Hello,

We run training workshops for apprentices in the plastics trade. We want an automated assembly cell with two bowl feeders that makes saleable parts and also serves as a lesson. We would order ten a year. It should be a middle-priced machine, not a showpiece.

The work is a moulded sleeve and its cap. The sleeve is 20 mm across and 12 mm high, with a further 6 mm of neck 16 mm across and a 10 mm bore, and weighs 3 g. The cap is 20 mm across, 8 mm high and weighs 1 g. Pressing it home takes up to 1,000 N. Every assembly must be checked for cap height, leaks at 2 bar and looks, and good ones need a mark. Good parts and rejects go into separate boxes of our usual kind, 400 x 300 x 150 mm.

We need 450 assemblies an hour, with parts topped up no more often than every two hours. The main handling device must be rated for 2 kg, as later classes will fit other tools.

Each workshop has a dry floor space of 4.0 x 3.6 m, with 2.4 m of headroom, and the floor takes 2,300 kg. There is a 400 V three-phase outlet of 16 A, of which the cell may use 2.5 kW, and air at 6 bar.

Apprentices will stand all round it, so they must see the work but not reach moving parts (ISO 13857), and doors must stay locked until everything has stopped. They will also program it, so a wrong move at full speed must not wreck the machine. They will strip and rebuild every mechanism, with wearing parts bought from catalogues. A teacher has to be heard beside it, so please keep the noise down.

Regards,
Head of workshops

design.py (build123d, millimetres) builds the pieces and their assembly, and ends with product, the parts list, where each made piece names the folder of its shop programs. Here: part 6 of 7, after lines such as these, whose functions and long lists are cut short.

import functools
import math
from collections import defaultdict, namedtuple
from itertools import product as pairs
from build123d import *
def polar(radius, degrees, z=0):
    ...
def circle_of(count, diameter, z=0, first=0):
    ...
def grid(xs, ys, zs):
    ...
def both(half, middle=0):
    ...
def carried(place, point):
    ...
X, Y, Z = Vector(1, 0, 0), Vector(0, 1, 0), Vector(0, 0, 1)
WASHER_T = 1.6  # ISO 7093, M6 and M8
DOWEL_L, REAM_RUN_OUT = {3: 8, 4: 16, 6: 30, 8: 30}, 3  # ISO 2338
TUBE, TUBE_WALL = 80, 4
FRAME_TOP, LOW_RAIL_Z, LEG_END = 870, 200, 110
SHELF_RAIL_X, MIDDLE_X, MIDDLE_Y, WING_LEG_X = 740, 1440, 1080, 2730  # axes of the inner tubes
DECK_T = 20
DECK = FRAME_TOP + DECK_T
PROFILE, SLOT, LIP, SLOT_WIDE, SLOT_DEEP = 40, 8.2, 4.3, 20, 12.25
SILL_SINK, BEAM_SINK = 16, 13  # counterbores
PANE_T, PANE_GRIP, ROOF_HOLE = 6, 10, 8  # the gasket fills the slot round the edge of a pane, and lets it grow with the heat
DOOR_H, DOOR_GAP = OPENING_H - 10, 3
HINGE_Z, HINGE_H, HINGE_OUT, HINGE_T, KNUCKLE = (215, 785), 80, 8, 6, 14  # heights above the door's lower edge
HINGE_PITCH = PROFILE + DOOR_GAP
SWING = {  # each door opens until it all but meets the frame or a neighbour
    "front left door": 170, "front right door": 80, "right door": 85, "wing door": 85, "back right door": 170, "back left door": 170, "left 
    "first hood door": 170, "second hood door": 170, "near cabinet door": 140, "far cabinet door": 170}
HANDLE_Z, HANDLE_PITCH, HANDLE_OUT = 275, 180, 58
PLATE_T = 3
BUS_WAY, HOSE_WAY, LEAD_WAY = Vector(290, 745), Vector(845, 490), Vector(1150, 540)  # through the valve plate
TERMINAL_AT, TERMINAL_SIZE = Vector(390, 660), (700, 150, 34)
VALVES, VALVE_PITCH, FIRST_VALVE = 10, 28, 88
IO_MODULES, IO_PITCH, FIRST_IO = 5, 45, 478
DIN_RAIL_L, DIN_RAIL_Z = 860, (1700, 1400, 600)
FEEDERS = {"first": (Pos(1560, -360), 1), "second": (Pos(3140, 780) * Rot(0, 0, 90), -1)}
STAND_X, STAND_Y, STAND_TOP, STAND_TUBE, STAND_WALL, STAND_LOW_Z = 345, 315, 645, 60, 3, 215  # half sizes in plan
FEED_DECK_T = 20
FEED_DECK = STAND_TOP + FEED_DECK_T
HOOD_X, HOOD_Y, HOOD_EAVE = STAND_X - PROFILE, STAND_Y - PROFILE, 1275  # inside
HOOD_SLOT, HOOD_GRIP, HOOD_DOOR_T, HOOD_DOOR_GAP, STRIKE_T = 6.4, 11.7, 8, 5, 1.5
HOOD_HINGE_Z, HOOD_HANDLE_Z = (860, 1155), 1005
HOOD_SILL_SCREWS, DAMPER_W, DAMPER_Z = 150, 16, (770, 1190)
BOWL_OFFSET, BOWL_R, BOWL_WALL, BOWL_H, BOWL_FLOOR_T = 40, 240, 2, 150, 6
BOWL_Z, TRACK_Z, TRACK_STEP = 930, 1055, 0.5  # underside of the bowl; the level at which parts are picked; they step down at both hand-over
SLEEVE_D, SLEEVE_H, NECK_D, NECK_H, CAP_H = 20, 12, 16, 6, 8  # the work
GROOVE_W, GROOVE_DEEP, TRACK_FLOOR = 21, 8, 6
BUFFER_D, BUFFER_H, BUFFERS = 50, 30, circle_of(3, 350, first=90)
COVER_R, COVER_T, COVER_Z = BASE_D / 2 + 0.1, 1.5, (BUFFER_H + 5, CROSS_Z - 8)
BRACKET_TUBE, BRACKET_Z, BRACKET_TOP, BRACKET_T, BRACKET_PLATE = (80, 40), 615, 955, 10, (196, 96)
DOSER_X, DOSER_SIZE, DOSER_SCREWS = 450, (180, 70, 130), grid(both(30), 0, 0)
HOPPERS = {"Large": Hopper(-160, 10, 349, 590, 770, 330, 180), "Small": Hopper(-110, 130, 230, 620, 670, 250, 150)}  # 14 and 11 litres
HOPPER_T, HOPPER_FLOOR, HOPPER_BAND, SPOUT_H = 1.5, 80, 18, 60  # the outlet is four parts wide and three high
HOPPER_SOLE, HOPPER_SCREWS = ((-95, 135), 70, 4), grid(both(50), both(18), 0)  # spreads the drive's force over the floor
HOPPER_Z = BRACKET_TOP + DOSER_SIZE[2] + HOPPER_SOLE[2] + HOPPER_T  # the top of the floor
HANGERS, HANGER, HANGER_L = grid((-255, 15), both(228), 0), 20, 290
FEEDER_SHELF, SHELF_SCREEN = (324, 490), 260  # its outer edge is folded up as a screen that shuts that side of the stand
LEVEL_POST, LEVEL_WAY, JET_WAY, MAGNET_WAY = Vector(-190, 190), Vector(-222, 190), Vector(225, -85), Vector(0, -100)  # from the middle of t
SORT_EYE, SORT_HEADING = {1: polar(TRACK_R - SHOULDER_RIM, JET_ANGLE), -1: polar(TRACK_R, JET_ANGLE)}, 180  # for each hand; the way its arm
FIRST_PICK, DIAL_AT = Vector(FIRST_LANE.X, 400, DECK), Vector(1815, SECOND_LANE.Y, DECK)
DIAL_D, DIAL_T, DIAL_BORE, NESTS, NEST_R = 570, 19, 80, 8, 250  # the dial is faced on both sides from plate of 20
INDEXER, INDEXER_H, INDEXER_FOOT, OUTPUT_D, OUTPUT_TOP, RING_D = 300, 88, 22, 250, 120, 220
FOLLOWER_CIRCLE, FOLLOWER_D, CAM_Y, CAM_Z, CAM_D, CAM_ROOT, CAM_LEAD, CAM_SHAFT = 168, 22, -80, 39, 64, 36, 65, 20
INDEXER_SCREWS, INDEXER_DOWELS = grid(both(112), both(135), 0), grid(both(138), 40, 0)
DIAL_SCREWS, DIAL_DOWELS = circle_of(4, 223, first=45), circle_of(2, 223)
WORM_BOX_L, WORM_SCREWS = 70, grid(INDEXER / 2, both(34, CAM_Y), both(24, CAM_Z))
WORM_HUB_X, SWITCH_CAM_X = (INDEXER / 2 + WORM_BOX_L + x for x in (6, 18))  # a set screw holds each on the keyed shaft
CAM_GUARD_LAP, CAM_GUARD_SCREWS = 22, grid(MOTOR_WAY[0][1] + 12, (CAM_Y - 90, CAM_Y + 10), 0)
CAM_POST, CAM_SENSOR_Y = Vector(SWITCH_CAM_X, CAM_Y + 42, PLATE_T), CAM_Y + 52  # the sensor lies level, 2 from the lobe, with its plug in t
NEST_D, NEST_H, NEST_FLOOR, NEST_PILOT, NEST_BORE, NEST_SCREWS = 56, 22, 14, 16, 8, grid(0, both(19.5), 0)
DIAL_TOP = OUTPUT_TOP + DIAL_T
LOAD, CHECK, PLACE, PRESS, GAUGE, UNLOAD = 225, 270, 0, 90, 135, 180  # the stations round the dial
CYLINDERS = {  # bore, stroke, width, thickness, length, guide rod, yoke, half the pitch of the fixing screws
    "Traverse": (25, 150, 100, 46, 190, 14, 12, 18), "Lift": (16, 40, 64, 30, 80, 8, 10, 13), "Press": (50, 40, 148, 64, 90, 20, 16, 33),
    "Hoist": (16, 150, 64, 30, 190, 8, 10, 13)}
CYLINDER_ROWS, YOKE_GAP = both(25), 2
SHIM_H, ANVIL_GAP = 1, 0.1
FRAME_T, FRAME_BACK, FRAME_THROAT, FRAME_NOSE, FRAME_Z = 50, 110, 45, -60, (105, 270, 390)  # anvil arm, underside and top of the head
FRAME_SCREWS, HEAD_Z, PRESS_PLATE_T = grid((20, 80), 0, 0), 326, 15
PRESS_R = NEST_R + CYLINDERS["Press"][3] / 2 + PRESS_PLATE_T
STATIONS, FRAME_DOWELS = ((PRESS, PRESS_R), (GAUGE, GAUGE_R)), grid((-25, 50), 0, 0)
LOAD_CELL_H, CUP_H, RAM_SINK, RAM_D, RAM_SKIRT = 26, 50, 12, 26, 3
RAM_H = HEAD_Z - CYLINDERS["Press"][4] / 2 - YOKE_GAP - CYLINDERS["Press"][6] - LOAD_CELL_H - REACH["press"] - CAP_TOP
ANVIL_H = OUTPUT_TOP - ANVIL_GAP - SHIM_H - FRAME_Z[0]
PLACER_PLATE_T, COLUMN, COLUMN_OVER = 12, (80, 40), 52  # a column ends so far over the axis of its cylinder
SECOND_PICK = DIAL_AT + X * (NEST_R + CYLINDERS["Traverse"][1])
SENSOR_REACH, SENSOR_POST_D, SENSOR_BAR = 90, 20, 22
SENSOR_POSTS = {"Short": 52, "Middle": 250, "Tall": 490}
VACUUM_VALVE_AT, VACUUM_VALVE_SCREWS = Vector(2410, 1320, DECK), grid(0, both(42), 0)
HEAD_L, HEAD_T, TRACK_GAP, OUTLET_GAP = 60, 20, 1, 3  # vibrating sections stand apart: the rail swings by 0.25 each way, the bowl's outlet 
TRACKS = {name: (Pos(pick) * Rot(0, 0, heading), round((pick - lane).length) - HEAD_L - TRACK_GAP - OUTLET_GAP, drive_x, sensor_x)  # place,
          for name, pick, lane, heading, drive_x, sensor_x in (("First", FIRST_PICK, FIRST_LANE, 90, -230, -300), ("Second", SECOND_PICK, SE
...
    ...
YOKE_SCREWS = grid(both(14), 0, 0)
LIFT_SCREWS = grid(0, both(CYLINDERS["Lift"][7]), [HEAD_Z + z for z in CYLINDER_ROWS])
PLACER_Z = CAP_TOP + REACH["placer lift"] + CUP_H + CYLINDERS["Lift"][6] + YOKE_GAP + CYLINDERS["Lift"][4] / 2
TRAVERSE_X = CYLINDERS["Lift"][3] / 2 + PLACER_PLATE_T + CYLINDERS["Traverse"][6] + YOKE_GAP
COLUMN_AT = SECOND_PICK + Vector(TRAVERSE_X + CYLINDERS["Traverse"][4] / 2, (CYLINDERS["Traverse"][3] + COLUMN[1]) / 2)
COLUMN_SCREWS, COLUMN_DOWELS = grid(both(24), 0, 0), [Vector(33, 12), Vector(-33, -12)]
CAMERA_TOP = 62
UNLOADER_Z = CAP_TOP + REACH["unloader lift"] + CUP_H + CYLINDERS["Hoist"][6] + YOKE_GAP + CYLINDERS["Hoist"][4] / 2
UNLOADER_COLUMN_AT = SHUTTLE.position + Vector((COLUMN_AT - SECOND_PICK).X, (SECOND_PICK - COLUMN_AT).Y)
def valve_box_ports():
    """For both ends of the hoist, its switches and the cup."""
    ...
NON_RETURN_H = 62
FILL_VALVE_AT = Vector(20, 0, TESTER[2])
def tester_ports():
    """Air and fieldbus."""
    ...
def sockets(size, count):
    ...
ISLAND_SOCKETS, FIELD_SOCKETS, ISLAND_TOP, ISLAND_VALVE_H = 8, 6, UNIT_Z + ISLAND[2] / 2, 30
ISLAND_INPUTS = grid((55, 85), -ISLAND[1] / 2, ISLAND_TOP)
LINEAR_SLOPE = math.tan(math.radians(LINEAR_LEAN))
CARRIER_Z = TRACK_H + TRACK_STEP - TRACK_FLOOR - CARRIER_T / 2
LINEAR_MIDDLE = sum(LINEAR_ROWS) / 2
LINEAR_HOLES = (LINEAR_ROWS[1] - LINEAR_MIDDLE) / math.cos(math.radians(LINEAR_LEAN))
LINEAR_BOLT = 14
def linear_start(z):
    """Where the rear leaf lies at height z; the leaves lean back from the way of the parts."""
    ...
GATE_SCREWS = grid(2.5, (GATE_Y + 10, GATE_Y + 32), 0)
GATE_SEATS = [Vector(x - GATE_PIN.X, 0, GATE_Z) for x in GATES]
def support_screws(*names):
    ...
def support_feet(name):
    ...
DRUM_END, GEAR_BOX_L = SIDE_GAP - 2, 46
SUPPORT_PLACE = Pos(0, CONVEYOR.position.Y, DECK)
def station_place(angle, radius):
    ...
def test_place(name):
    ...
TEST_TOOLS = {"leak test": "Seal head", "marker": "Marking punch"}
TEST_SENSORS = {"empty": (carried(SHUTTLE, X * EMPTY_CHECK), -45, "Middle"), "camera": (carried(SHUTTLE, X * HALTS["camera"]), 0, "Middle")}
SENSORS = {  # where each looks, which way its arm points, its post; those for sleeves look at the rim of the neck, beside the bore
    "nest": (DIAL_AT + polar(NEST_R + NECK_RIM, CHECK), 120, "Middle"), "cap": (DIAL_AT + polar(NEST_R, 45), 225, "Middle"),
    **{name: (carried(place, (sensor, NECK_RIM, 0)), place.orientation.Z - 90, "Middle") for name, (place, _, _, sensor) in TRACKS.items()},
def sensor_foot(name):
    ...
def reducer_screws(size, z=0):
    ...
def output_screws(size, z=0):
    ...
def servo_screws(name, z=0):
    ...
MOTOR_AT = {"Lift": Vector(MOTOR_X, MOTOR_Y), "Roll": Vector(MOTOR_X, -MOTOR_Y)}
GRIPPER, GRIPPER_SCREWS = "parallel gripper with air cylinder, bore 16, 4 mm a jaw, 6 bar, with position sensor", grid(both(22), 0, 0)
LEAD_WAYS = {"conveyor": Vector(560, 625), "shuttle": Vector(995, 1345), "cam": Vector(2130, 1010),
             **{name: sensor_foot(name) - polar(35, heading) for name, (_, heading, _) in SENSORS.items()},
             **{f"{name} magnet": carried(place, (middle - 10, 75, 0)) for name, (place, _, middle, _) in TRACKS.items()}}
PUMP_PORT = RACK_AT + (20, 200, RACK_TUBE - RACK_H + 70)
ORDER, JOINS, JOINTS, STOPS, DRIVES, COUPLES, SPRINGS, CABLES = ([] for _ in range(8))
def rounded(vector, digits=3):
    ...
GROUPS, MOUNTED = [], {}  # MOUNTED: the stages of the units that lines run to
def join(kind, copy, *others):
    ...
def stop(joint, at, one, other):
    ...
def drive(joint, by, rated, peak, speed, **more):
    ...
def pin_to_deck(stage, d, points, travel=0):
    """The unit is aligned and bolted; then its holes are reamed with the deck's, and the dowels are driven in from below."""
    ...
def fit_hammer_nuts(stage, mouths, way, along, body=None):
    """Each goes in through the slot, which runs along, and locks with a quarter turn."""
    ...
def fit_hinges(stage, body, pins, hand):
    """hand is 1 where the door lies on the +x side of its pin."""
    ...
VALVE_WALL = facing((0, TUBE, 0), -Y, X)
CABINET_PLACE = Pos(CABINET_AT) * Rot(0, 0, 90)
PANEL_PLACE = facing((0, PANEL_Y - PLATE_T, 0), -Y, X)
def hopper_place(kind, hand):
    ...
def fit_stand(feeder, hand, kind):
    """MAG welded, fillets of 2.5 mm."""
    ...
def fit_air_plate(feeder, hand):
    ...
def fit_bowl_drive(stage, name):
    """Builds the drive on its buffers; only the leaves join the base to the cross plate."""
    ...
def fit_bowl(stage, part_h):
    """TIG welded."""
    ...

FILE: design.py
def fit_hood(feeder, name, hand, kind):
    middle, sill_z = PROFILE / 2, FEED_DECK + PROFILE / 2
    feeder.put("Hood door sill", Pos(hand * HOOD_X, -HOOD_Y - middle, sill_z) * Rot(0, 0, 90 + 90 * hand), travel=650)
    feeder.put("Hood back sill", (-HOOD_X, HOOD_Y + middle, sill_z), travel=650)
    feeder.put_all("Hood side sill", [along_y(x, -HOOD_Y, sill_z) for x in both(HOOD_X + middle)], travel=650)
    feeder.buttons(6, 60, [q + Z * (FEED_DECK + PROFILE) for q in HOOD_SILLS], sunk=SILL_SINK)
    for piece, sign in (("Hood side pane", -hand), (f"{kind} hopper pane", hand)):
        sheet = feeder.put(piece, facing((sign * (HOOD_X + middle), 0, 0), X, Y), travel=600)
        spots = grid(sign * (HOOD_X + middle + PANE_T / 2), both(HOOD_Y - DAMPER_W / 2), DAMPER_Z)
        join("glue", sheet, *feeder.put_all("Pane damper", [facing(q, X * sign, Y) for q in spots], X * sign, 20))
    feeder.put("Hood track pane", facing((0, HOOD_Y + middle, 0), -Y, X), travel=600)
    top = feeder.aside(Pos(0, 0, HOOD_EAVE))
    top.put("Hood lid", Z * middle)
    top.put("Hood post", Pos(HOOD_X, -HOOD_Y) * Rot(0, 0, 180), -Y, 30)
    top.put("Hood side rail", Pos(HOOD_X, HOOD_Y) * Rot(0, 0, -90), X, 30)
    top.put("Hood side rail", Pos(-HOOD_X, -HOOD_Y) * Rot(0, 0, 90), -X, 30)
    top.put_all("Hood corner", [Pos(x, y) * Rot(0, 0, a) for x, y, a in hood_corners()])
    for sign in (-1, 1):
        top.screws(6, 16, grid(both(HOOD_X + middle), sign * (HOOD_Y + PROFILE), middle), Y * sign, PROFILE - 6)
        top.screws(6, 16, [(sign * (HOOD_X + PROFILE), -HOOD_Y - middle, middle)], X * sign, PROFILE - 6)
    feeder.bring(top, "hood top")
    feeder.screws(6, 16, [q + Z * (HOOD_EAVE + PROFILE) for q in HOOD_POSTS], sunk=PROFILE - 6)

    body, front = f"{name} hood door", feeder.on(Pos(0, -STAND_Y))
    seat = Vector(hand * (HOOD_X - 70), middle, FEED_DECK + PROFILE)
    fit_hammer_nuts(front, [seat], Z, X)
    catch = front.put("Door catch", seat, -Y, 50)
    front.screws(6, 14, [seat + Z * 18], sunk=18 - HINGE_T)
    edge = -hand * (HOOD_X - PROFILE - DOOR_GAP)
    pin_x, grip = edge - hand * DOOR_GAP / 2, edge + hand * HOOD_HANDLE_X
    door = front.aside(body=body)
    leaf = door.put("Hood door", facing((edge, HOOD_DOOR_T / 2, 0), Y * -hand, X * hand))
    join("glue", strike := door.put("Strike plate", facing((seat.X, HOOD_DOOR_T, seat.Z + 12), Y), Y, 20), leaf)
    fit_hinges(door, body, grid(pin_x, -HINGE_OUT, HOOD_HINGE_Z), hand)
    door.put("Bow handle", facing((grip, 0, HOOD_HANDLE_Z), -Y, Z), -Y, 20)
    heads = grid(pin_x + hand * HINGE_PITCH / 2, -HINGE_T, HOOD_HINGE_Z), grid(grip, -HINGE_T, both(HANDLE_PITCH / 2, HOOD_HANDLE_Z))
    door.buttons(6, 30, heads[0], -Y)
    door.screws(6, 25, heads[1], -Y)
    inside = [q + Y * (HINGE_T + HOOD_DOOR_T) for q in sum(heads, [])]
    door.put_all("Washer M6", [facing(q, Y) for q in inside], Y, 20)
    door.standard("Nut", "M6", [q + Y * WASHER_T for q in inside], Y)
    fit_hammer_nuts(front, grid(pin_x - hand * HINGE_PITCH / 2, 0, HOOD_HINGE_Z), -Y, Z)
    front.bring(door, "hood door", -Y)
    front.buttons(6, 14, grid(pin_x - hand * HINGE_PITCH / 2, -HINGE_T, HOOD_HINGE_Z), -Y)
    front.joint(body, "hinge", body, (pin_x, -HINGE_OUT, HOOD_HINGE_Z[0]), -Z * hand, range=[0, SWING[body]])
    stop(body, 0, strike, catch)


def hood_corners():
    return (HOOD_X, HOOD_Y, 0), (-HOOD_X, HOOD_Y, 90), (-HOOD_X, -HOOD_Y, 180), (HOOD_X, -HOOD_Y, 270)


def fit_hopper(out, kind):
    """out: x points away from the hood. The sheet is TIG welded."""
    out.put("Dosing drive", (DOSER_X, 0, BRACKET_TOP))
    out.screws(6, 20, [q + (DOSER_X, 0, BRACKET_TOP - BRACKET_T) for q in DOSER_SCREWS], -Z)
    hopper, across = out.aside(Pos(0, 0, HOPPER_Z)), facing(X * HOPPERS[kind].front, X, Y)
    trough, sole = hopper.put(f"{kind} hopper trough"), hopper.put("Hopper sole", (DOSER_X, 0, -HOPPER_T), -Z)
    end, front = hopper.put(f"{kind} hopper end", way=X, travel=200), hopper.put(f"{kind} hopper front", across, travel=130)
    join("weld", trough, sole, end, front)
    join("glue", hopper.put("Hopper apron", across, travel=160), front)
    out.bring(hopper, "hopper", X, 560)
    out.buttons(5, 16, [q + (DOSER_X, 0, HOPPER_Z) for q in HOPPER_SCREWS])


def fit_feeder(cell, name, kind, part_h):
    place, hand = FEEDERS[name]
    feeder = cell.aside(place)
    fit_stand(feeder, hand, kind)
    fit_air_plate(feeder, hand)
    deck, under, centre = feeder.aside(Pos(0, 0, FEED_DECK)), Z * -FEED_DECK_T, X * -BOWL_OFFSET
    deck.grommets(NARROW_WAY, [centre + q for q in (MAGNET_WAY, LEVEL_WAY, JET_WAY)], deck.put(f"{name.title()} feeder deck"))
    deck.put_all("Shelf hanger", [upright(q.X, q.Y, -FEED_DECK_T - HANGER_L) for q in handed(hand, HANGERS)], -Z)
    deck.screws(6, 20, handed(hand, HANGERS), sunk=8)
    vibrator = deck.aside(Pos(centre))
    fit_bowl_drive(vibrator, f"{name} bowl")
    fit_bowl(vibrator.on(Pos(0, 0, BOWL_Z - FEED_DECK), f"{name} bowl"), part_h)
    deck.bring(vibrator, "bowl drive")
    deck.screws(10, 30, [centre + q + under for q in BUFFERS], -Z)
    deck.put_all("Hood post", [Pos(x, y) * Rot(0, 0, a) * facing((0, 0, 0), Y, Z) for x, y, a in hood_corners()])
    deck.screws(6, 25, [q + under for q in HOOD_POSTS], -Z, 8)
    deck.put("Hood jamb", upright(*jamb_foot(hand)))
    deck.screws(8, 25, [jamb_foot(hand) + under], -Z, 9)
    fit_sensor(deck, centre + LEVEL_POST, -45, "Tall")
    fit_sensor(deck, centre + sort_post(hand), SORT_HEADING, "Tall")
    feeder.bring(deck, "feeder deck", Z, 340)
    low = STAND_TOP - HANGER_L - 2
    middle = hand * (HANGERS[0].X + HANGERS[-1].X) / 2
    tray = feeder.put("Feeder shelf", Pos(middle, 0, low) * Rot(0, 0, 90 - 90 * hand), -Z, SHELF_SCREEN + 20)
    feeder.buttons(6, 12, [q + Z * low for q in handed(hand, HANGERS)], -Z)
    join("rests", feeder.put("Red bin", (middle + hand * 40, -110, low + 2), -Y, 300), tray)
    fit_hood(feeder, name, hand, kind)
    fit_hopper(feeder.on(hopper_place(kind, hand)), kind)
    cell.bring(feeder, "feeder", feeder.way(-Y), 300)


def fit_sensor(stage, foot, heading, kind, sensor="Sensor", travel=0):
    """A post screwed on from under a plate of 20, with an arm and a sensor that looks down; set screws hold both."""
    post = stage.on(Pos(foot) * Rot(0, 0, heading))
    z = SENSOR_POSTS[kind] - SENSOR_BAR / 2
    post.put(f"{kind} sensor post", upright(0, 0, 0), travel=20)
    post.screws(8, 35, [Z * -DECK_T], -Z, travel=travel)
    arm = post.aside(Pos(0, 0, z))
    arm.put("Sensor arm", X * -17)
    arm.put(sensor, X * SENSOR_REACH, travel=45)
    arm.standard("Set screw", "M5x8", [X * (SENSOR_REACH + 14)], X, 12)
    post.bring(arm, "sensor arm", Z, 30)
    post.standard("Set screw", "M5x8", [Vector(-SENSOR_POST_D / 2 - 8, 0, z)], -X, 12)


def fit_indexer(cell):
    unit, along_cam = cell.aside(Pos(DIAL_AT)), facing(cam_axis(0), X, Z)
    parts = [unit.copy("Indexer housing"), unit.copy("Indexer seal"), plate := unit.copy("Output plate", body="dial"), cam := unit.copy("Barrel cam", along_cam, "cam shaft")]
    unit.step(parts + [unit.copy("Cam bearing", facing(cam_axis(0) + way * (INDEXER / 2 - 24), way)) for way in (-X, X)])
    motor = [unit.copy("Dial gearmotor"), unit.copy("Dial worm wheel", along_cam, "cam shaft")]
    unit.step(motor, X, 110)
    unit.screws(6, 80, [q + X * WORM_BOX_L for q in WORM_SCREWS], X)
    unit.put("Switch cam", along_cam, X, 30, "cam shaft")
    unit.standard("Set screw", "M5x8", [cam_axis(x) - Y * (CAM_SHAFT / 2 + 8) for x in (WORM_HUB_X, SWITCH_CAM_X)], -Y, 12, "cam shaft")
    cell.bring(unit, "indexer", Z, 300)
    site = cell.on(Pos(DIAL_AT))
    site.screws(10, 40, [q + Z * INDEXER_H for q in INDEXER_SCREWS], sunk=INDEXER_H - INDEXER_FOOT)
    pin_to_deck(site, 8, INDEXER_DOWELS)
    site.joint("dial", "hinge", "dial", Z * 80)
    site.joint("cam shaft", "hinge", "cam shaft", cam_axis(0), X)
    COUPLES.append({"follows": "cam shaft", "drive": "dial", "ratio": NESTS, "between": [cam, plate], "unit": True})
    drive("dial", motor, 130, 260, 52, brake=True)
    site.put("Cam guard", way=X)
    site.buttons(6, 14, [q + Z * PLATE_T for q in CAM_GUARD_SCREWS])
    site.put("Short sensor post", upright(*CAM_POST), travel=20)
    site.screws(8, 20, [CAM_POST - Z * PLATE_T], -Z)
    site.put("Cam sensor", facing((SWITCH_CAM_X, CAM_SENSOR_Y, CAM_Z), Y), Y, 45)
    site.standard("Set screw", "M5x8", [level_at(CAM_POST, CAM_Z + 14)], travel=12)

    dial = site.on(body="dial")
    join("press", plate, *dial.standard("Dowel", "8x30", [q + Z * (OUTPUT_TOP - 16) for q in DIAL_DOWELS], travel=30))
    dial.put("Dial plate")
    dial.screws(8, 35, [q + Z * DIAL_TOP for q in DIAL_SCREWS])
    for angle in range(0, 360, 360 // NESTS):
        nest = dial.on(nest_place(angle))
        seat = nest.put("Nest", travel=20)
        nest.screws(5, 25, [q + Z * NEST_H for q in NEST_SCREWS], sunk=6)
        if angle != LOAD:
            join("rests", sleeve := nest.put("Sleeve", Z * NEST_FLOOR, travel=20), seat)
        if PRESS <= angle <= UNLOAD:
            join("rests", nest.put("Cap", Z * (NEST_FLOOR + SLEEVE_H), travel=20), sleeve)


def fit_cylinder(stage, kind, place, joint, newtons, speed):
    """Screws a guided cylinder on, and returns the stage of its yoke's face."""
    _, stroke, _, thick, _, _, yoke, _ = CYLINDERS[kind]
    at = stage.on(place)
    parts = at.put_unit({f"{kind} cylinder": None, f"{kind} slide": joint}, way=-Y, travel=20)
    at.screws(5, 5 * math.ceil(thick / 5), [q - Y * thick for q in cylinder_screws(kind)], -Y, 8)
    at.joint(joint, "slide", joint, range=[0, stroke])
    drive(joint, parts, newtons, newtons, speed)
    MOUNTED[joint] = at
    return at.on(Pos(0, 0, YOKE_GAP + yoke), joint)


def fit_stations(cell):
    for angle, radius in STATIONS:
        station = cell.aside(station_place(angle, radius))
        station.put("Station frame", facing((0, 0, 0), -Y, X))
        downward = lambda kind: facing((NEST_R - radius, 0, HEAD_Z - CYLINDERS[kind][4] / 2), -Z, Y)
        if angle == PRESS:
            anvil = Vector(NEST_R - PRESS_R + 3, 0, FRAME_Z[0])
            station.put("Peel shim", anvil)
            station.put("Anvil", anvil + Z * SHIM_H)
            station.screws(8, 20, [anvil + Z * (SHIM_H + ANVIL_H)], sunk=9)
            station.put("Press plate", facing(Z * HEAD_Z, -X, Y), -X)
            station.screws(5, 20, [q - X * PRESS_PLATE_T for q in LIFT_SCREWS], -X, 6)
            yoke = fit_cylinder(station, "Press", downward("Press"), "press", 1170, 200)
            yoke.put("Load cell", travel=20)
            yoke.put("Press ram", Z * LOAD_CELL_H, travel=20)
            yoke.screws(8, 25, [Z * (LOAD_CELL_H + RAM_H + RAM_SKIRT)], sunk=RAM_SINK + RAM_SKIRT)
        else:
            fit_cylinder(station, "Lift", downward("Lift"), "gauge", 120, 300).put("Gauge probe", travel=20)
        cell.bring(station, "station", polar(1, angle), 120)
        cell.on(station_place(angle, radius)).screws(10, 40, [q - Z * DECK_T for q in FRAME_SCREWS], -Z)
        pin_to_deck(cell.on(station_place(angle, radius)), 8, FRAME_DOWELS)

    placer = cell.aside(Pos(SECOND_PICK))
    placer.put("Placer column", facing(COLUMN_AT - SECOND_PICK, -Y, Z))
    yoke = fit_cylinder(placer, "Traverse", facing((TRAVERSE_X, 0, PLACER_Z), -X, Z), "placer traverse", 290, 500)
    yoke.put("Placer plate", Rot(0, 0, 90), travel=20)
    yoke.screws(6, 16, [q + Z * PLACER_PLATE_T for q in YOKE_SCREWS], sunk=6.5)
    lift = facing((0, 0, PLACER_Z - CYLINDERS["Lift"][4] / 2), -Z, Y)
    fit_cylinder(placer.on(body="placer traverse"), "Lift", lift, "placer lift", 120, 500).put("Suction cup", travel=20)
    cell.bring(placer, "placer", Y, 100)
    cell.screws(10, 40, [COLUMN_AT + q - Z * DECK_T for q in COLUMN_SCREWS], -Z)
    pin_to_deck(cell.on(Pos(COLUMN_AT)), 6, COLUMN_DOWELS)
    cell.put("Vacuum valve", VACUUM_VALVE_AT)
    cell.screws(4, 16, [VACUUM_VALVE_AT + q + Z * 6 for q in VACUUM_VALVE_SCREWS])
    for name in ("nest", "cap"):
        fit_sensor(cell, sensor_foot(name), *SENSORS[name][1:])


def fit_full_nest(stage):
    seat = stage.put("Nest", travel=20)
    stage.screws(5, 25, [q + Z * NEST_H for q in NEST_SCREWS], sunk=6)
    join("rests", sleeve := stage.put("Sleeve", Z * NEST_FLOOR, travel=20), seat)
    join("rests", stage.put("Cap", Z * (NEST_FLOOR + SLEEVE_H), travel=20), sleeve)


def fit_test_line(cell):
    line, under_rails = cell.on(SHUTTLE), TUBE + 50
    slide = line.on(Pos(HALTS["load"], 0), "shuttle")
    axis, carriage = line.copy("Shuttle axis"), slide.copy("Shuttle carriage")
    line.step([axis, carriage])
    line.screws(6, 20, [q + Z * UNIT_FOOT for q in AXIS_SCREWS])
    slide.put("Shuttle plate", Z * DIAL_TOP)
    slide.screws(5, 20, [q + Z * DIAL_TOP for q in CARRIAGE_SCREWS], sunk=6)
    fit_full_nest(slide.on(Pos(0, 0, DIAL_TOP)))
    line.joint("shuttle", "slide", "shuttle", (HALTS["load"], AXIS_Y, AXIS_Z[1] + 10), X, range=[end - HALTS["load"] for end in SHUTTLE_TRAVEL])
    drive("shuttle", (axis, carriage), 85, 250, 1000)

    for name, tool in TEST_TOOLS.items():
        station = cell.aside(test_place(name))
        station.put("Station frame", facing((0, 0, 0), -Y, X))
        downward = facing((-CYLINDERS["Lift"][3] / 2, 0, HEAD_Z - CYLINDERS["Lift"][4] / 2), -Z, Y)
        yoke = fit_cylinder(station, "Lift", downward, name, 120, 300)
        if name == "leak test":
            head, pin = yoke.put_unit({tool: None, "Hold-down pin": "hold-down"}, travel=20)
            yoke.joint("hold-down", "slide", "hold-down", Z * (SEAL_L - HOLD_L + SEAL_LAP), -Z, range=[0, HOLD_STROKE])
            for end in (0, HOLD_STROKE):
                stop("hold-down", end, pin, head)
        else:
            yoke.put(tool, travel=20)
        cell.bring(station, "station", -X, 120)
        cell.on(test_place(name)).screws(10, 40, [q - Z * DECK_T for q in FRAME_SCREWS], -Z, travel=under_rails)
        pin_to_deck(cell.on(test_place(name)), 8, FRAME_DOWELS, under_rails)

    masters = cell.on(Pos(MASTERS_AT))
    for q in MASTER_POSTS:
        masters.put("Master post", upright(*q), travel=20)
        masters.screws(8, 35, [q - Z * DECK_T], -Z)
    masters.put("Master plate", Z * DIAL_TOP)
    masters.screws(8, 25, [q + Z * DIAL_TOP for q in MASTER_POSTS], sunk=9)
    for q in MASTERS:
        fit_full_nest(masters.on(Pos(q + Z * DIAL_TOP)))

    unloader = cell.aside(Pos(SHUTTLE.position))
    unloader.put("Unloader column", facing(UNLOADER_COLUMN_AT - SHUTTLE.position, Y, Z))
    yoke = MOUNTED["valve box"] = fit_cylinder(unloader, "Traverse", facing((TRAVERSE_X, 0, UNLOADER_Z), -X, -Z), "unloader traverse", 290, 500)
    yoke.put("Unloader plate", travel=20)
    yoke.screws(6, 16, [q + Z * PLACER_PLATE_T for q in YOKE_SCREWS], sunk=6.5)
    yoke.put("Unloader valve box", way=-X, travel=120)
    yoke.screws(5, 20, [q + Z * PLACER_PLATE_T for q in VALVE_BOX_SCREWS])
    lift = facing((0, 0, UNLOADER_Z - CYLINDERS["Hoist"][4] / 2), -Z, Y)
    fit_cylinder(unloader.on(body="unloader traverse"), "Hoist", lift, "unloader lift", 120, 500).put("Suction cup", travel=20)
    cell.bring(unloader, "unloader", Z, 200)
    cell.screws(10, 40, [UNLOADER_COLUMN_AT + q - Z * DECK_T for q in COLUMN_SCREWS], -Z)
    pin_to_deck(cell.on(Pos(UNLOADER_COLUMN_AT)), 6, COLUMN_DOWELS)
    for name, sensor in zip(TEST_SENSORS, ("Sensor", "Camera")):
        fit_sensor(cell, sensor_foot(name), *SENSORS[name][1:], sensor, under_rails)


def fit_deck_units(cell):
    units = {"regulator": {"Test regulator": Location(), "Test regulator cap": Z * REGULATOR[2]},
             "filter": {"Test air filter": Location(), "Shut-off knob": facing(SHUT_OFF_AT - Y * 20, -Y), "Non-return valve": SHUT_OFF_AT + Z * 22},
             "receiver": {"Air receiver": Location(), "Receiver gauge": facing(GAUGE_SEAT, -Y), "Pressure switch": facing(SWITCH_SEAT, -Y)},
             "tester": {"Leak tester": Location(), "Fill valve": FILL_VALVE_AT}}
    for name, (at, feet) in DECK_UNITS.items():
        unit = cell.on(Pos(at))
        unit.step([unit.copy(*part) for part in units[name].items()])
        unit.screws(6, 20, [q + Z * UNIT_FOOT for q in feet])
    join("press", "Test regulator-1", "Test regulator cap-1")
    for (name, at), box in zip(UNIT_STANDS.items(), ("Valve island", "Field box")):
        stand = cell.aside(Pos(at))
        stand.put(box)
        stand.put("Unit stand", way=Y)
        stand.buttons(5, 12, [q + Y * PLATE_T for q in UNIT_SCREWS], Y)
        cell.bring(stand, name)
        cell.buttons(6, 14, [at + q + Z * PLATE_T for q in UNIT_STAND_FEET])


def fit_linear_feeder(cell, name):
    place, _, middle, _ = TRACKS[name]
    track = cell.on(place)
    unit = track.aside(Pos(middle, 0))
    mass_z = sum(MASS_Z) / 2
    unit.put("Counter mass", (linear_start(mass_z), 0, mass_z))
    unit.put("Linear magnet", Z * MASS_Z[1])
    unit.screws(5, 14, grid(-32, both(17), MASS_Z[1] + 4))
    top = unit.aside()
    top.put("Rail carrier", (linear_start(CARRIER_Z), 0, CARRIER_Z))
    top.put("Linear armature", facing((15, 0, CARRIER_Z - CARRIER_T / 2), X, -Z), -Z)
    top.screws(5, 25, grid(15, both(14), CARRIER_Z + CARRIER_T / 2), sunk=8)
    unit.bring(top, "carrier")
    for sign in (-1, 1):
        end = unit.on(facing((sign * LINEAR_L / 2, 0, LINEAR_MIDDLE), Vector(1, 0, LINEAR_SLOPE) * sign, Z))
        end.put_all("Linear spacer", grid(both(LINEAR_HOLES), 0, 0), travel=20)
        end.put("Linear leaf spring", Z * LINEAR_SPACER_T, travel=20)
        end.put_all("Linear clamp", grid(both(LINEAR_HOLES), 0, LINEAR_SPACER_T + LINEAR_LEAF_T), travel=20)
        end.screws(5, 16, grid(both(LINEAR_HOLES), both(LINEAR_BOLT), LINEAR_SPACER_T + LINEAR_LEAF_T + 5))
    unit.put("Linear foot", LINEAR_FOOT_AT + Z * MASS_Z[0] / 2, -Z)
    unit.screws(8, 35, MASS_SCREWS, -Z, LINEAR_FOOT_SINK)
    track.bring(unit, "linear drive")
    track.screws(8, 45, [q + (middle, 0, MASS_Z[0]) for q in LINEAR_FOOT_SCREWS])

    track.put_all("Peel shim", [level_at(q, 0) for q in HEAD_POSTS], travel=20)
    track.put_all("Escapement post", [upright(q.X, q.Y, SHIM_H) for q in HEAD_POSTS], travel=20)
    track.buttons(6, 30, [level_at(q, -DECK_T) for q in HEAD_POSTS], -Z)
    head = track.on(Pos(0, 0, TRACK_H))
    seat = head.put("Escapement head", travel=20)
    head.screws(6, 16, [level_at(q, 0) for q in HEAD_POSTS], sunk=7)
    for at, which in zip(GATE_SEATS, ("front", "rear")):
        gate, joint = head.on(Pos(at)), f"{name.lower()} {which} gate"
        parts = gate.put_unit({"Gate cylinder": None, "Gate pin": joint}, way=Y, travel=50)
        gate.screws(4, 30, [q + Z * 20 for q in GATE_SCREWS])
        gate.joint(joint, "slide", joint, GATE_PIN, -Y, range=[0, GATE_STROKE])
        drive(joint, parts, 47, 47, 200)
        MOUNTED[joint] = gate
    join("rests", head.put("Sleeve" if name == "First" else "Cap", travel=20), seat)


def fit_track_rail(cell, name):
    """The rail is passed in through the guard."""
    place, length, middle, _ = TRACKS[name]
    track = cell.on(place * Pos(0, 0, TRACK_H + TRACK_STEP))
    bar = track.put(f"{name} track rail", X * -(HEAD_L + TRACK_GAP + length), -X, length)
    track.buttons(4, 20, [q + (middle, 0, GROOVE_DEEP) for q in RAIL_SCREWS])
    for k in range(4):
        join("rests", track.put("Sleeve" if name == "First" else "Cap", X * -(HEAD_L + 14 + (SLEEVE_D + 0.5) * k), travel=12), bar)
    fit_sensor(cell, sensor_foot(name), *SENSORS[name][1:])

def fit_conveyor(cell):
    belt = cell.aside(CONVEYOR)
    across, width = (lambda x, y: facing((x, y, 0), Y, X)), BEARING_6001[2]
    belt.put("Slider bed", Z * (DRUM_D / 2 - BED[2] / 2))
    drum = belt.put("Drive drum", across(DRUMS_APART, 0), X, body="drive drum")
    roller = belt.aside()
    axle = roller.put("Idler axle", facing((0, 0, 0), Y, -X))
    idler = roller.put("Idler drum", across(0, 0), Y, 180, "idler drum")
    for sign in (-1, 1):
        inner, outer = roller.put_unit({"Bearing inner ring": None, "Bearing outer ring": "idler drum"}, across(0, sign * (DRUM_END - width / 2) - width / 2), Y * sign, 30)
        join("press", inner, axle)
        join("press", outer, idler)
    belt.bring(roller, "idler", -X)
    band = belt.put("Conveyor belt", facing((0, 0, 0), -Y, X), Y, 230)
    for sign, name in ((-1, "Near"), (1, "Far")):
        inner, outer = belt.put_unit({"Bearing inner ring": "drive drum", "Bearing outer ring": None}, across(DRUMS_APART, sign * (SIDE_GAP + width / 2) - width / 2), Y * sign, 80)
        join("press", inner, drum)
        join("press", outer, belt.put(f"{name} conveyor side", facing((0, sign * (SIDE_GAP + SIDE_T / 2) + SIDE_T / 2, 0), -Y, X), Y * sign, 80))
        belt.screws(5, 16, grid(BED_SCREWS, sign * SIDE_OUT, DRUM_D / 2 - BED[2] / 2), Y * sign, 5.5)
        belt.screws(5, 40, [(-32, sign * (SIDE_GAP + SIDE_T / 2), 0)], -X)  # tensions the belt
    for name, (sign, *_) in SUPPORTS.items():
        belt.put(f"{name} conveyor support", CONVEYOR.inverse() * SUPPORT_PLACE, Y * sign, 80)
        belt.buttons(5, 10, [q + Y * sign * (SIDE_OUT + SUPPORT_T) for q in support_screws(name)], Y * sign)
    gear = belt.on(facing((DRUMS_APART, SIDE_OUT, 0), Y, Z))
    MOUNTED["conveyor"] = gear
    motor = gear.put_unit({"Belt gearmotor": None, "Belt worm wheel": "drive drum"}, travel=80)
    belt.screws(5, 50, [q + Y * (SIDE_OUT + GEAR_BOX_L) for q in GEAR_SCREWS], Y, 5)
    gear.screws(4, 22, [(0, 10, GEAR_BOX_L + 7)], Y, 1, body="drive drum")
    cover = belt.aside()
    cover.put("Conveyor cover")
    cover.put("Part counter", COUNTER_AT - Y * (SIDE_OUT + COVER_T), -Y, 20)
    cover.buttons(4, 10, [COUNTER_AT + q - Y * SIDE_OUT for q in COUNTER_SCREWS], Y)
    belt.bring(cover, "belt cover")
    for sign in (-1, 1):
        belt.buttons(5, 10, [q + Y * sign * (SIDE_OUT + COVER_T) for q in HOOD_SCREWS], Y * sign)
    chute = cell.aside(Pos(GOOD_CHUTE_AT))
    join("weld", chute.put("Chute", upright(0, 0, PLATE_T + 6 - CHUTE_L)), chute.put("Chute flange", travel=150))
    cell.bring(chute, "chute", Z, CHUTE_L)
    cell.buttons(6, 14, [GOOD_CHUTE_AT + q + Z * PLATE_T for q in CHUTE_SCREWS])
    reject = cell.aside(REJECT_PLACE)
    join("weld", reject.put("Reject tube"), reject.put("Reject flange", travel=REJECT_RISE + 20))
    cell.bring(reject, "reject tube", path=[rounded(move) for move in (Z * -(REJECT_RISE + 12), X * -460, Z * -TUBE, X * -620)])  # between the rails of the left side
    cell.on(REJECT_PLACE).screws(6, 20, [q - Z * REJECT_FLANGE[1] for q in REJECT_SCREWS], -Z)
    cell.bring(belt, "conveyor")
    cell.on(SUPPORT_PLACE).buttons(6, 14, [q + Z * SUPPORT_T for name in SUPPORTS for q in support_feet(name)])
    site = cell.on(CONVEYOR)
    site.joint("conveyor", "hinge", "drive drum", (DRUMS_APART, 0, 0), -Y)
    site.joint("idler", "hinge", "idler drum", (0, 0, 0), -Y)
    COUPLES.append({"follows": "idler", "drive": "conveyor", "between": [idler, drum], "belt": band})
    drive("conveyor", motor, 5, 10, 380)


FOOT_PLACE = PEDESTAL_PLACE * Pos(0, 0, PEDESTAL_H)
SHOULDER_GEAR_Z = ARM_FOOT_T + BASE_H + ADAPTER_T
INNER_PLACE = FOOT_PLACE * Pos(0, 0, SHOULDER_GEAR_Z + REDUCERS[25][2] - INNER_RECESS) * Rot(0, 0, SHOULDER_POSE)
OUTER_PLACE = INNER_PLACE * Pos(INNER_L, 0, INNER_H - INNER_RECESS + REDUCERS[20][2]) * Rot(0, 0, ELBOW_POSE)
TOOL_PLACE = OUTER_PLACE * Pos(OUTER_L, 0, QUILL_END)
FINGERTIP = -GRIPPER_SIZE[2] - JAW_H - FINGER_L


def fit_servo(stage, name, body):
    motor = stage.put_unit({f"{name} motor": None, f"{name} rotor": body}, travel=50)
    size, length = SERVOS[name][4], SERVOS[name][1]
    stage.screws(size, {"Shoulder": 14, "Elbow": 16}.get(name, 10), servo_screws(name, length), sunk=length - 6)
    return motor


def fit_reducer(stage, name, pose, link, motor, rated, peak):
    """The wave generator slips on the motor's keyed shaft and is screwed to its end; the unit slides over it. The rotor turns 80 times for each turn of the link."""
    joint = name.lower()
    wave = stage.put(f"{name} wave generator", travel=40, body=f"{joint} rotor")
    stage.buttons(5, 10, [Z * (SHAFT_END + HUB_FLOOR)], body=f"{joint} rotor")
    cup = stage.copy(f"{name} flexspline", Rot(0, 0, pose), link)
    stage.step([stage.copy(f"{name} circular spline"), cup], travel=40)
    stage.joint(f"{joint} rotor", "hinge", f"{joint} rotor")
    COUPLES.append({"follows": f"{joint} rotor", "drive": joint, "ratio": -RATIO, "between": [wave, cup], "unit": True})
    drive(joint, motor, rated, peak, 375)


def fit_arm(cell):
    pedestal = cell.aside(FOOT_PLACE)
    pedestal.dowels(6, ARM_FOOT_DOWELS, pedestal.put("Pedestal"))
    cell.bring(pedestal, "pedestal")
    cell.on(FOOT_PLACE).screws(10, 40, PEDESTAL_SCREWS, sunk=12)
    pin_to_deck(cell.on(PEDESTAL_PLACE), 8, PEDESTAL_DOWELS)
    base = cell.aside(FOOT_PLACE)
    base.dowels(8, [q + Z * ARM_FOOT_T for q in BASE_DOWELS], base.put("Arm foot"))
    base.dowels(8, [q + Z * (ARM_FOOT_T + BASE_H - ADAPTER_DOWEL_IN + DOWEL_L[8] / 2) for q in ADAPTER_DOWELS], base.put("Arm base", Z * ARM_FOOT_T))
    base.screws(8, 20, BASE_SCREWS, -Z, 9)
    base.put("Junction box", (JUNCTION_X, 0, ARM_FOOT_T))
    base.screws(5, 16, JUNCTION_SCREWS, -Z, 6)
    cell.bring(base, "arm base")
    base = cell.on(FOOT_PLACE)
    base.screws(8, 30, [q + Z * ARM_FOOT_T for q in ARM_FOOT_SCREWS])  # before the adapter's ears cover the rear ones
    head = base.aside(Pos(0, 0, SHOULDER_GEAR_Z - ADAPTER_T))
    head.put("Motor adapter")
    head.put_all("Shock absorber", ABSORBER_PLACES, travel=20)
    head.screws(10, 30, [carried(place, q - Z * (ADAPTER_T - ABSORBER_SEAT)) for place in ABSORBER_PLACES for q in ABSORBER_SCREWS], -Z)
    motor = fit_servo(head.on(Rot(180, 0, 0)), "Shoulder", "shoulder rotor")
    base.bring(head, "shoulder motor", Z, 140)
    gear = base.on(Pos(0, 0, SHOULDER_GEAR_Z))
    gear.joint("shoulder", "hinge", "inner link", Z * 40, range=[-SHOULDER_RANGE - SHOULDER_POSE, SHOULDER_RANGE - SHOULDER_POSE])
    fit_reducer(gear, "Shoulder", SHOULDER_POSE, "inner link", motor, 76, 178)
    gear.screws(5, 40, reducer_screws(25, REDUCER_FLANGE))

    inner = cell.aside(INNER_PLACE, "inner link")
    link = inner.put("Inner link")
    join("press", inner.put("Stop pin", (SHOULDER_STOP_R, 0, STOP_PIN_IN - STOP_PIN_L), -Z, 50), link)
    inner.put("Stop buffer", (INNER_L - STOP_R, 0, INNER_H), travel=20)
    cell.bring(inner, "inner link")
    inner = cell.on(INNER_PLACE, "inner link")
    inner.screws(8, 25, output_screws(25, INNER_H), sunk=INNER_H - INNER_FLANGE)
    join("press", inner.put("Link plug", Z * INNER_H, travel=20), link)
    inner.joint("elbow", "hinge", "outer link", (INNER_L, 0, INNER_H + 10), range=[-ELBOW_RANGE - ELBOW_POSE, ELBOW_RANGE - ELBOW_POSE])
    cell.bring(outer_link(cell.aside(OUTER_PLACE, "outer link")), "outer link")
    inner.screws(6, 22, [q + X * INNER_L for q in output_screws(20)], -Z, INNER_H - INNER_FLANGE)


def outer_link(outer):
    outer.dowels(4, [q + Z * DECK_Z for q in PLATE_DOWELS], outer.put("Outer link"))
    motor = fit_servo(outer.on(Pos(0, 0, OUTER_FLOOR)), "Elbow", "elbow rotor")
    gear = outer.on(Rot(180, 0, 0))
    fit_reducer(gear, "Elbow", ELBOW_POSE, "inner link", motor, 38, 96)
    gear.screws(5, 25, reducer_screws(20, REDUCER_FLANGE))
    outer.put("Stop buffer", facing(X * STOP_R, -Z), -Z, 20)

    wrist = outer.on(Pos(OUTER_L, 0))
    _, spline_nut = wrist.put_unit({"Spline nut race": None, "Spline nut": "spline nut"}, way=-Z, travel=40)
    wrist.screws(4, 16, circle_of(4, 64, -6, 45), -Z)
    driven = {"Roll": wrist.put("Roll pulley", body="spline nut")}
    wrist.screws(4, 22, circle_of(4, 32, BELT_Z["Roll"][1], 45), sunk=5, body="spline nut")

    upper = outer.aside()
    upper.put("Motor plate", Z * DECK_Z)
    screw = upper.on(Pos(OUTER_L, 0))
    _, ball_nut, quill = screw.put_unit({"Ball nut race": None, "Ball nut": "ball nut", "Quill": "quill"}, travel=130)
    screw.screws(4, 12, circle_of(4, 56, DECK_Z + MOTOR_PLATE_T + 6))
    driven["Lift"] = screw.put("Lift pulley", way=-Z, travel=120, body="ball nut")
    screw.screws(4, 16, circle_of(4, 32, BELT_Z["Lift"][0], 45), -Z, 5, body="ball nut")
    motors, drivers = {}, {}
    for name, at in MOTOR_AT.items():
        body = f"{name.lower()} rotor"
        slide = upper.on(Pos(at + Z * (DECK_Z + MOTOR_PLATE_T + SLIDE_T)))
        slide.put("Motor slide", Z * -SLIDE_T, travel=20)
        slide.screws(4, 12, SLIDE_SCREWS)
        motors[name] = fit_servo(slide, name, body)
        drivers[name] = upper.put(f"{name} motor pulley", at, -Z, 30, body)
        join("press", drivers[name], motors[name][1])  # keyed, and held along the shaft by a set screw in its hub
        outer.joint(body, "hinge", body, at + Z * DECK_Z)
    outer.bring(upper, "quill drive", Z, 130)
    outer.screws(4, 16, [q + Z * (DECK_Z + MOTOR_PLATE_T) for q in PLATE_SCREWS])
    for name, nut in (("Roll", "roll"), ("Lift", "ball nut")):  # the belts are endless, and are laid round their pulleys before the quill drive is lowered
        COUPLES.append({"follows": f"{name.lower()} rotor", "drive": nut, "between": [drivers[name], driven[name]], "belt": outer.put(f"{name} belt", in_place="wound")})
    top = wrist.put("Stop collar", Z * (BALL_NUT_Z[1] + STROKE), travel=30, body="quill")
    low = wrist.put("Stop collar", Z * (SPLINE_NUT_Z[0] - COLLAR_H), -Z, 40, "quill")
    join("clamp", quill, top, low)
    wrist.joint("roll", "hinge", "spline nut", range=list(both(ROLL_RANGE)))
    wrist.on(body="spline nut").joint("lift", "slide", "quill", axis=-Z, range=[0, STROKE])
    wrist.joint("ball nut", "hinge", "ball nut", Z * sum(BALL_NUT_Z) / 2)
    stop("lift", 0, low, spline_nut)
    stop("lift", STROKE, top, ball_nut)
    COUPLES.append({"follows": "ball nut", "drive": "lift", "ratio": 360 / QUILL_LEAD, "between": [ball_nut, quill], "unit": True})
    drive("lift", motors["Lift"], 120, 360, 1100, brake=True, **{"with": "roll"})
    drive("roll", motors["Roll"], 4, 12, 2000, brake=True)

    outer.put("Elbow cover", travel=130)
    outer.put("Quill cover", travel=320)
    for sign in (-1, 1):
        outer.buttons(4, 10, [q + Y * sign * OUTER_R for q in COVER_SCREWS], Y * sign)

    hand = wrist.aside(Pos(0, 0, QUILL_END), "quill")
    body = hand.copy("Gripper")
    sides = {name: hand.on(Rot(0, 0, a), name) for name, a in (("left jaw", 0), ("right jaw", 180))}
    jaws = {name: jaw.copy("Gripper jaw") for name, jaw in sides.items()}
    hand.step([body, *jaws.values()])
    clamp = hand.put("Tool clamp")
    hand.screws(4, 12, [q + Z * 6 for q in GRIPPER_SCREWS])
    for name, jaw in sides.items():
        root = Vector(JAW_OPEN, 0, -GRIPPER_SIZE[2] - JAW_H)
        finger = jaw.aside()
        finger.dowels(3, [root + X * 4], finger.put("Gripper finger", facing(root, -Y, X)))
        jaw.bring(finger, "finger", -Z, 20)
        jaw.screws(4, 16, [root + (12, 0, -8)], -Z)
        jaw.on(body="quill").joint(name, "slide", name, root, -X, range=[0, JAW_STROKE])
        drive(name, (body, jaws[name]), 55, 55, 50)
    wrist.bring(hand, "gripper", -Z, 40)
    join("clamp", clamp, quill)
    wrist.screws(5, 16, [(9, 20, QUILL_END + 13.5)], X, body="quill")
    return outer


def arm_pose(target):
    to = Vector(target) - ARM_AT
    reach = math.hypot(to.X, to.Y)
    elbow = -math.acos((reach ** 2 - INNER_L ** 2 - OUTER_L ** 2) / (2 * INNER_L * OUTER_L))
    heading = math.degrees(math.atan2(to.Y, to.X) - math.atan2(OUTER_L * math.sin(elbow), INNER_L + OUTER_L * math.cos(elbow)))
    return {"shoulder": round((heading - ARM_FACES + 180) % 360 - 180 - SHOULDER_POSE, 2), "elbow": round(math.degrees(elbow) - ELBOW_POSE, 2),
            "roll": round((90 - heading - math.degrees(elbow)) % 180 - 90, 2)}


# ======== Cables and hoses ========
def run(*corners, body="frame", at=Location()):
    return body, [carried(at, q) for q in corners]


def cable(d, finish, *runs):
    """Each run is tied to its body along a line of corners, which are rounded; from one run to the next the cable hangs free."""
    through = []
    for body, corners in runs:
        legs = [b - a for a, b in zip(corners, corners[1:])]
        ways = [leg.normalized() for leg in legs]
        wanted = [0, *(5 * d * math.tan(math.radians(a.get_angle(b)) / 2) for a, b in zip(ways, ways[1:])), 0]
        room = [0.96 * leg.length / max(a + b, 1) for leg, a, b in zip(legs, wanted, wanted[1:])]
        points = [(corners[0], ways[0])]
        for k in range(1, len(legs)):
            if (reach := wanted[k] * min(1, room[k - 1], room[k])) > 0.5:
                points += [(corners[k] - ways[k - 1] * reach, ways[k - 1]), (corners[k] + ways[k] * reach, ways[k])]
        through += [[body, rounded(at, 1), rounded(way)] for at, way in (*points, (corners[-1], ways[-1]))]
    CABLES.append({"d": d, "finish": finish, "through": through})


def packed(k, pitch):
    """The place of the k-th line in a bundle."""
    return polar(0.62 * pitch * math.sqrt(k + 0.5), 137.5 * k)


def level_at(point, z):
    return Vector(point.X, point.Y, z)


class Lines:
    """Hands out the valves, the inputs and the cabinet's terminals, and lays each line along its tray to under the deck; the ties that bundle the branches aren't drawn"""

    def __init__(self):
        self.used = defaultdict(int)

    def take(self, what):
        self.used[what] += 1
        return self.used[what] - 1

    def behind_plate(self, start, way, k, pitch, sag):
        through = way + packed(k, pitch)
        start = carried(VALVE_WALL, TERMINAL_AT + start)
        return [start, level_at(start, sag), Vector(through.X, 22, through.Y), Vector(through.X, 135 + 2 * k, through.Y), Vector(through.X, 135 + 2 * k, CABLE_TRAY_Z + 36 + through.Y - way.Y)]

    def hose(self):
        k = self.take("valve")
        return self.behind_plate((FIRST_VALVE + k // 2 * VALVE_PITCH, -TERMINAL_SIZE[1] / 2 - 14, 14 + 6 * (k % 2)), HOSE_WAY, self.take("hose"), 9, 440 + 3 * k)

    def air(self):
        k = self.take("air")
        return self.behind_plate((380 + 10 * (k % 2), 8 - TERMINAL_SIZE[1] / 2, 52 - 10 * (k // 2)), HOSE_WAY, self.take("hose"), 9, 500)

    def lead(self):
        k = self.take("input")
        return self.behind_plate((FIRST_IO + k // 4 * IO_PITCH - 12 + 8 * (k % 4), -46, 64), LEAD_WAY, k, 5.5, 520 + 2 * k)

    def trunk(self, x):
        """From the terminal strip out of the cabinet, up, along the trunk tray to x, and up out of it."""
        k = self.take("terminal")
        y, z = TRUNK_Y + k * TRUNK_PITCH, TRUNK_Z[1] - 6 * k
        start = Vector(carried(CABINET_PLACE * PANEL_PLACE, (0, 0, 22)).X, y, DIN_RAIL_Z[2] - 30)
        return [start, level_at(start, TRUNK_Z[0]), Vector(RISER_X, y, TRUNK_Z[0]), Vector(RISER_X, y, CABLE_TRAY_Z + 7), Vector(x, y, CABLE_TRAY_Z + 7), Vector(x, y, z)]

    def branch(self, corners, y):
        """Along the hose tray to y, and up out of it."""
        leaves = Vector(corners[-1].X, y, corners[-1].Z)
        return [*corners, leaves, level_at(leaves, BRANCH_Z + self.take("branch"))]

    def up(self, corners, way, z, lane=None, pitch=10):
        """On through a way in the deck up to height z; lane is the y at which it crosses the table."""
        at = BUNDLE_WAYS[way] + packed(self.take(way), pitch) if way in BUNDLE_WAYS else LEAD_WAYS[way]
        corners = self.branch(corners, lane or at.Y)
        turns = [Vector(at.X, lane, corners[-1].Z)] if lane else []
        return [*corners, *turns, level_at(at, corners[-1].Z), level_at(at, z)]

    def spot(self, way):
        """The next free place in a way through the deck."""
        return BUNDLE_WAYS[way] + packed(self.take(way), 9) if way in BUNDLE_WAYS else LEAD_WAYS[way]

    def under(self, start, end, *by):
        """From just over one way through the deck, under the rails and round the corners given, to just over another."""
        a, b, z = self.spot(start), self.spot(end), FRAME_TOP - TUBE - 8 - 7 * (self.take("under") % 4)
        turns = [level_at(Vector(q), z) for q in by]
        return [level_at(a, DECK + 25), level_at(a, z), *turns, level_at(b, z), level_at(b, DECK + 25)]

    def trunk_up(self, way, z):
        corners = self.trunk(LEAD_WAYS[way].X)
        return [*corners, level_at(LEAD_WAYS[way], corners[-1].Z), level_at(LEAD_WAYS[way], z)]


def wire_stations(lines):
    for joint, kind, d, top, lane in (("press", "Press", 8, ARCH_Z, 1290), ("gauge", "Lift", 8, ARCH_Z, None), ("placer traverse", "Traverse", 6, 0, None), ("placer lift", "Lift", 6, 1440, None)):
        stage, (_, _, width, _, length, _, yoke, _) = MOUNTED[joint], CYLINDERS[kind]
        ends = [(lines.hose, d, (width / 2 + 14, 0, -10), 4 * d + 24), (lines.hose, d, (width / 2 + 14, 0, 10 - length), 4 * d), (lines.lead, 5, (width / 2, 0, -length / 2), 4 * d + 26)]
        for source, size, port, out in ends:
            port, off = carried(stage.at, port), carried(stage.at, Vector(port) + X * (out + 12 * (not top)))
            if stage.body != "frame":
                cable(size, DARK_HOSE, run(*lines.up(source(), joint, top - 120, lane)), run(level_at(off, top - 120), off, port, body=stage.body))
            elif top:
                rise = lines.up(source(), joint, top, lane)
                cable(size, DARK_HOSE, run(*rise[:-1], level_at(rise[-1], top - 130)), run(level_at(off, top - 130), off, port))
            else:
                cable(size, HOSE if source == lines.hose else SIGNAL, run(*lines.up(source(), joint, off.Z, lane), off, port))
        if joint != "placer traverse":  # the lead of the load cell or the probe, or the hose of the suction cup, follows the slide
            tool = stage.at * Pos(18 if joint == "press" else 7, 0, YOKE_GAP + yoke + 13)
            cup, beside = VACUUM_VALVE_AT + (0, -16, 56), BUNDLE_WAYS[joint] + X * 22
            rise = lines.up(lines.lead(), joint, top - 130, lane) if stage.body == "frame" else [cup, cup + Z * 70, level_at(beside, cup.Z + 70), level_at(beside, top - 130)]
            cable(4, DARK_HOSE, run(*rise), run((width / 2 + 75, 0, -length - 110), (width / 2 + 75, 0, 0), (0, 0, 0), body=joint, at=tool))
    for y in both(24):  # a 5/2 valve pilots the vacuum valve both ways
        pilot = VACUUM_VALVE_AT + (-28, y, 30)
        cable(4, HOSE, run(*lines.up(lines.hose(), "vacuum", pilot.Z), pilot - X * 20, pilot))
    suction, switch, way = VACUUM_VALVE_AT + (-28, 0, 30), VACUUM_VALVE_AT + (0, 16, 56), BUNDLE_WAYS["vacuum"] + packed(lines.take("vacuum"), 10)
    pump = Vector(way.X, PUMP_PORT.Y, PUMP_PORT.Z - 30)
    cable(6, CLEAR_HOSE, run(pump, level_at(way, pump.Z), level_at(way, suction.Z), suction - X * 20, suction))
    cable(4, SIGNAL, run(*lines.up(lines.lead(), "vacuum", switch.Z + 40), switch + Z * 40, switch))
    for name, (place, _, middle, _) in TRACKS.items():
        for which in ("front", "rear"):
            at = MOUNTED[f"{name.lower()} {which} gate"].at
            for source, finish, x, z in ((lines.hose, HOSE, -4, 5), (lines.hose, HOSE, 4, 10), (lines.lead, SIGNAL, -4, 16)):
                port = carried(at, (x, GATE_Y + 40, z))
                cable(4, finish, run(*lines.up(source(), f"{name} gates", port.Z, 640 if name == "Second" else None, 6), carried(at, (x, GATE_Y + 58, z)), port))
        cable(7, POWER, run(*lines.trunk_up(f"{name} magnet", DECK + MASS_Z[1] + 20), carried(place, (middle - 10, 22, MASS_Z[1] + 20))))
    for name in (name for name in SENSORS if name not in TEST_SENSORS):
        at, _, kind = SENSORS[name]
        plug = level_at(at, DECK + SENSOR_POSTS[kind] + 9)
        cable(4, SIGNAL, run(*lines.up(lines.lead(), name, plug.Z + 22, {"First": 240, "Second": 660}.get(name)), plug + Z * 22, plug))
    plug = DIAL_AT + (SWITCH_CAM_X, CAM_SENSOR_Y + 20, CAM_Z)
    cable(4, SIGNAL, run(*lines.up(lines.lead(), "cam", plug.Z), Vector(plug.X, LEAD_WAYS["cam"].Y, plug.Z), plug))
    motor = DIAL_AT + (INDEXER / 2 + WORM_BOX_L / 2 + 22, CAM_Y - 40, 0)
    for d, radius, z in ((12, 56, 770), (6, 60, 665)):  # motor and brake; encoder
        corners = lines.trunk(motor.X)
        cable(d, POWER, run(*corners, Vector(motor.X, MIDDLE_Y + TUBE, z), Vector(motor.X, motor.Y + radius, z)))
    gland = carried(MOUNTED["conveyor"].at, (-150, -40, GEAR_BOX_L / 2 + 60))
    cable(8, POWER, run(*lines.trunk_up("conveyor", gland.Z), gland + Y * 60, gland))


def wire_shuttle(lines):
    plug = carried(SHUTTLE, SHUTTLE_MOTOR_AT + (0, 25 - SHUTTLE_MOTOR[1], SHUTTLE_MOTOR[0] / 2 + 16))
    cable(8, POWER, run(*lines.trunk_up("shuttle", plug.Z + 45), plug + Z * 45, plug))


def cylinder_ports(joint, kind, out):
    """The front and rear port and the switches' lead of a guided cylinder: for each, a point so far off it, and the port."""
    _, _, width, _, length, *_ = CYLINDERS[kind]
    return [[carried(MOUNTED[joint].at, (width / 2 + x, 0, z)) for x in (14 + out, nose)] for nose, z in ((14, -10), (14, 10 - length), (0, -length / 2))]

def wire_test_line(lines):
    island, box = UNIT_STANDS.values()
    regulator, air_filter, receiver, tester = (at for at, _ in DECK_UNITS.values())
    free = {"island": [island + q for q in sockets(ISLAND, ISLAND_SOCKETS)], "field box": [box + q for q in sockets(FIELD_BOX, FIELD_SOCKETS)]}
    front_lane, rear_lane = [(800, 240), (1120, 240)], [(850, 400), (island.X, 400)]  # round the hangers of the hose tray

    def to(unit, way, *by):
        socket = free[unit].pop(0)
        return [*lines.under(way, unit, *by), socket - Z * 40, socket]

    for k, name in enumerate(TEST_TOOLS):
        starts = [island + ISLAND_VALVES[k] + (0, y, ISLAND_TOP + ISLAND_VALVE_H) for y in both(14)] + [island + ISLAND_INPUTS[k] + Z * 12]
        for start, (off, port), d, finish in zip(starts, cylinder_ports(name, "Lift", 40), (6, 6, 4), (HOSE, HOSE, SIGNAL)):
            lane, z = port.X + 62 - 12 * k, port.Z + 10 + 10 * k
            cable(d, finish, run(start, level_at(start, z), Vector(lane, start.Y, z), Vector(lane, off.Y, off.Z), off, port))
    for name, (at, _, kind) in TEST_SENSORS.items():
        plug = level_at(at, DECK + SENSOR_POSTS[kind] - SENSOR_BAR / 2 + (CAMERA_TOP if name == "camera" else 20))
        cable(4, SIGNAL, run(plug, plug + Z * 22, level_at(LEAD_WAYS[name], plug.Z + 22), *to("island", name, *[(island.X, LEAD_WAYS[name].Y)] * (name == "empty"))))

    for k, (off, port) in enumerate(cylinder_ports("unloader traverse", "Traverse", 45)):
        down = to("island", "unloader traverse", *rear_lane) if k < 2 else to("field box", "unloader traverse", *front_lane)
        turn = off + (0, 0, -14 * k)
        clear = [Vector(UNLOADER_COLUMN_AT.X - COLUMN[0] / 2 - 20, turn.Y, turn.Z)] * (k > 0)
        cable((8, 8, 4)[k], (HOSE, HOSE, SIGNAL)[k], run(port, turn, *clear, Vector(down[0].X + 30, down[0].Y + 20, turn.Z - 40), level_at(down[0], DECK + 200), *down[1:]))
    rider, foot = MOUNTED["valve box"].at, BUNDLE_WAYS["unloader"]
    gland = carried(rider, VALVE_BOX_GLAND - X * 16)
    cable(UNLOADER_CONDUIT, DARK_HOSE, run(level_at(foot, FRAME_TOP - 10), level_at(foot, gland.Z)), run(level_at(foot, gland.Z + 10), level_at(foot, gland.Z + 115), gland + Z * 115, gland, body="unloader traverse"))
    cable(6, HOSE, run(level_at(foot + Y * 4, FRAME_TOP - 10), *to("island", "unloader", rear_lane[1])[1:]))  # these two run on in the conduit
    cable(5, SIGNAL, run(level_at(foot - Y * 4, FRAME_TOP - 10), *to("field box", "unloader", (box.X, foot.Y))[1:]))
    front, rear, lead = cylinder_ports("unloader lift", "Hoist", 0)
    starts = [carried(rider, q - Y * 10) for q in valve_box_ports()]
    for start, (_, port), out, finish in zip(starts, (front, lead, rear), (40, 28, 22), (HOSE, SIGNAL, HOSE)):
        cable(4, finish, run(start, start + Y * out, Vector(port.X, start.Y + out, port.Z), port, body="unloader traverse"))
    cup = carried(MOUNTED["unloader lift"].at, (0, 7, YOKE_GAP + CYLINDERS["Hoist"][6] + 3))
    knee = cup + X * 22  # the cup's hose leaves along the slit in the conveyor's cover, and rises before it crosses the roof
    over = knee + Z * 26
    cable(4, CLEAR_HOSE, run(starts[3], starts[3] + Y * 20, body="unloader traverse"), run(knee + (0, 150, 200), over + Y * 150, over, knee, cup, body="unloader lift"))

    inlet, outlet = air_filter + (-FILTER[0] / 2 - 12, 0, 32), air_filter + SHUT_OFF_AT + Z * (22 + NON_RETURN_H)
    drawn, filled = (receiver + q - X * 14 for q in RECEIVER_PORTS)
    fed, feeds = (regulator + (REGULATOR[0] / 2 + 12, y, 32) for y in both(13))
    air, bus = (tester + q - Y * 12 for q in tester_ports())
    cable(6, HOSE, run(*lines.up(lines.air(), "test air", inlet.Z, 350), inlet - X * 25, inlet))
    cable(8, HOSE, run(outlet, outlet + Z * 55, filled + (-42, 25, 70), filled - X * 42, filled))
    cable(6, HOSE, run(drawn, drawn - X * 32, Vector(drawn.X - 32, 95, DECK + 14), Vector(fed.X + 70, 95, DECK + 14), fed + X * 35, fed))
    cable(6, HOSE, run(feeds, feeds + X * 35, level_at(BUNDLE_WAYS["test air"], DECK + 60), *lines.under("test air", "tester")[1:], air - Y * 30, air))
    valve, head = tester + FILL_VALVE_AT + (0, -34, 18), carried(MOUNTED["leak test"].at, (SEAL_D / 2, 0, YOKE_GAP + CYLINDERS["Lift"][6] + 30))
    behind = Vector(head.X - FRAME_BACK - 60, head.Y - 55, valve.Z)
    cable(6, HOSE, run(valve, valve - Y * 40, Vector(behind.X, valve.Y - 80, valve.Z), behind, behind + X * 40), run(head + (-40, -55, 0), head - Y * 55, head, body="leak test"))
    socket = free["island"].pop(0)
    cable(6, HOSE, run(*lines.up(lines.air(), "island", DECK + 25, pitch=9), socket - Z * 40, socket))

    switch, counter = receiver + SWITCH_SEAT + (28, -14, 0), carried(CONVEYOR, COUNTER_AT + (COUNTER_SIZE[0] / 2, -SIDE_OUT - COVER_T - COUNTER_SIZE[1] / 2, 0))
    down = to("field box", "unloader traverse", *front_lane)
    cable(4, SIGNAL, run(counter, level_at(down[0], counter.Z + 30), *down[1:]))
    socket = free["field box"].pop(0)
    cable(4, SIGNAL, run(switch, switch + X * 150, Vector(socket.X - 60, 150, socket.Z - 70), socket - Z * 70, socket))
    socket = free["field box"].pop(0)  # the fieldbus and its 24 V run from the valve terminal to the field box, the island and the leak tester
    cable(5, BUS, run(*lines.up(lines.lead(), "field box", DECK + 25, pitch=9), socket - Z * 40, socket))
    socket = free["field box"].pop(0)
    cable(5, BUS, run(socket, socket - Z * 40, *to("island", "field box", (box.X, 1000))))
    cable(5, BUS, run(bus, bus - Y * 30, *to("island", "tester")))
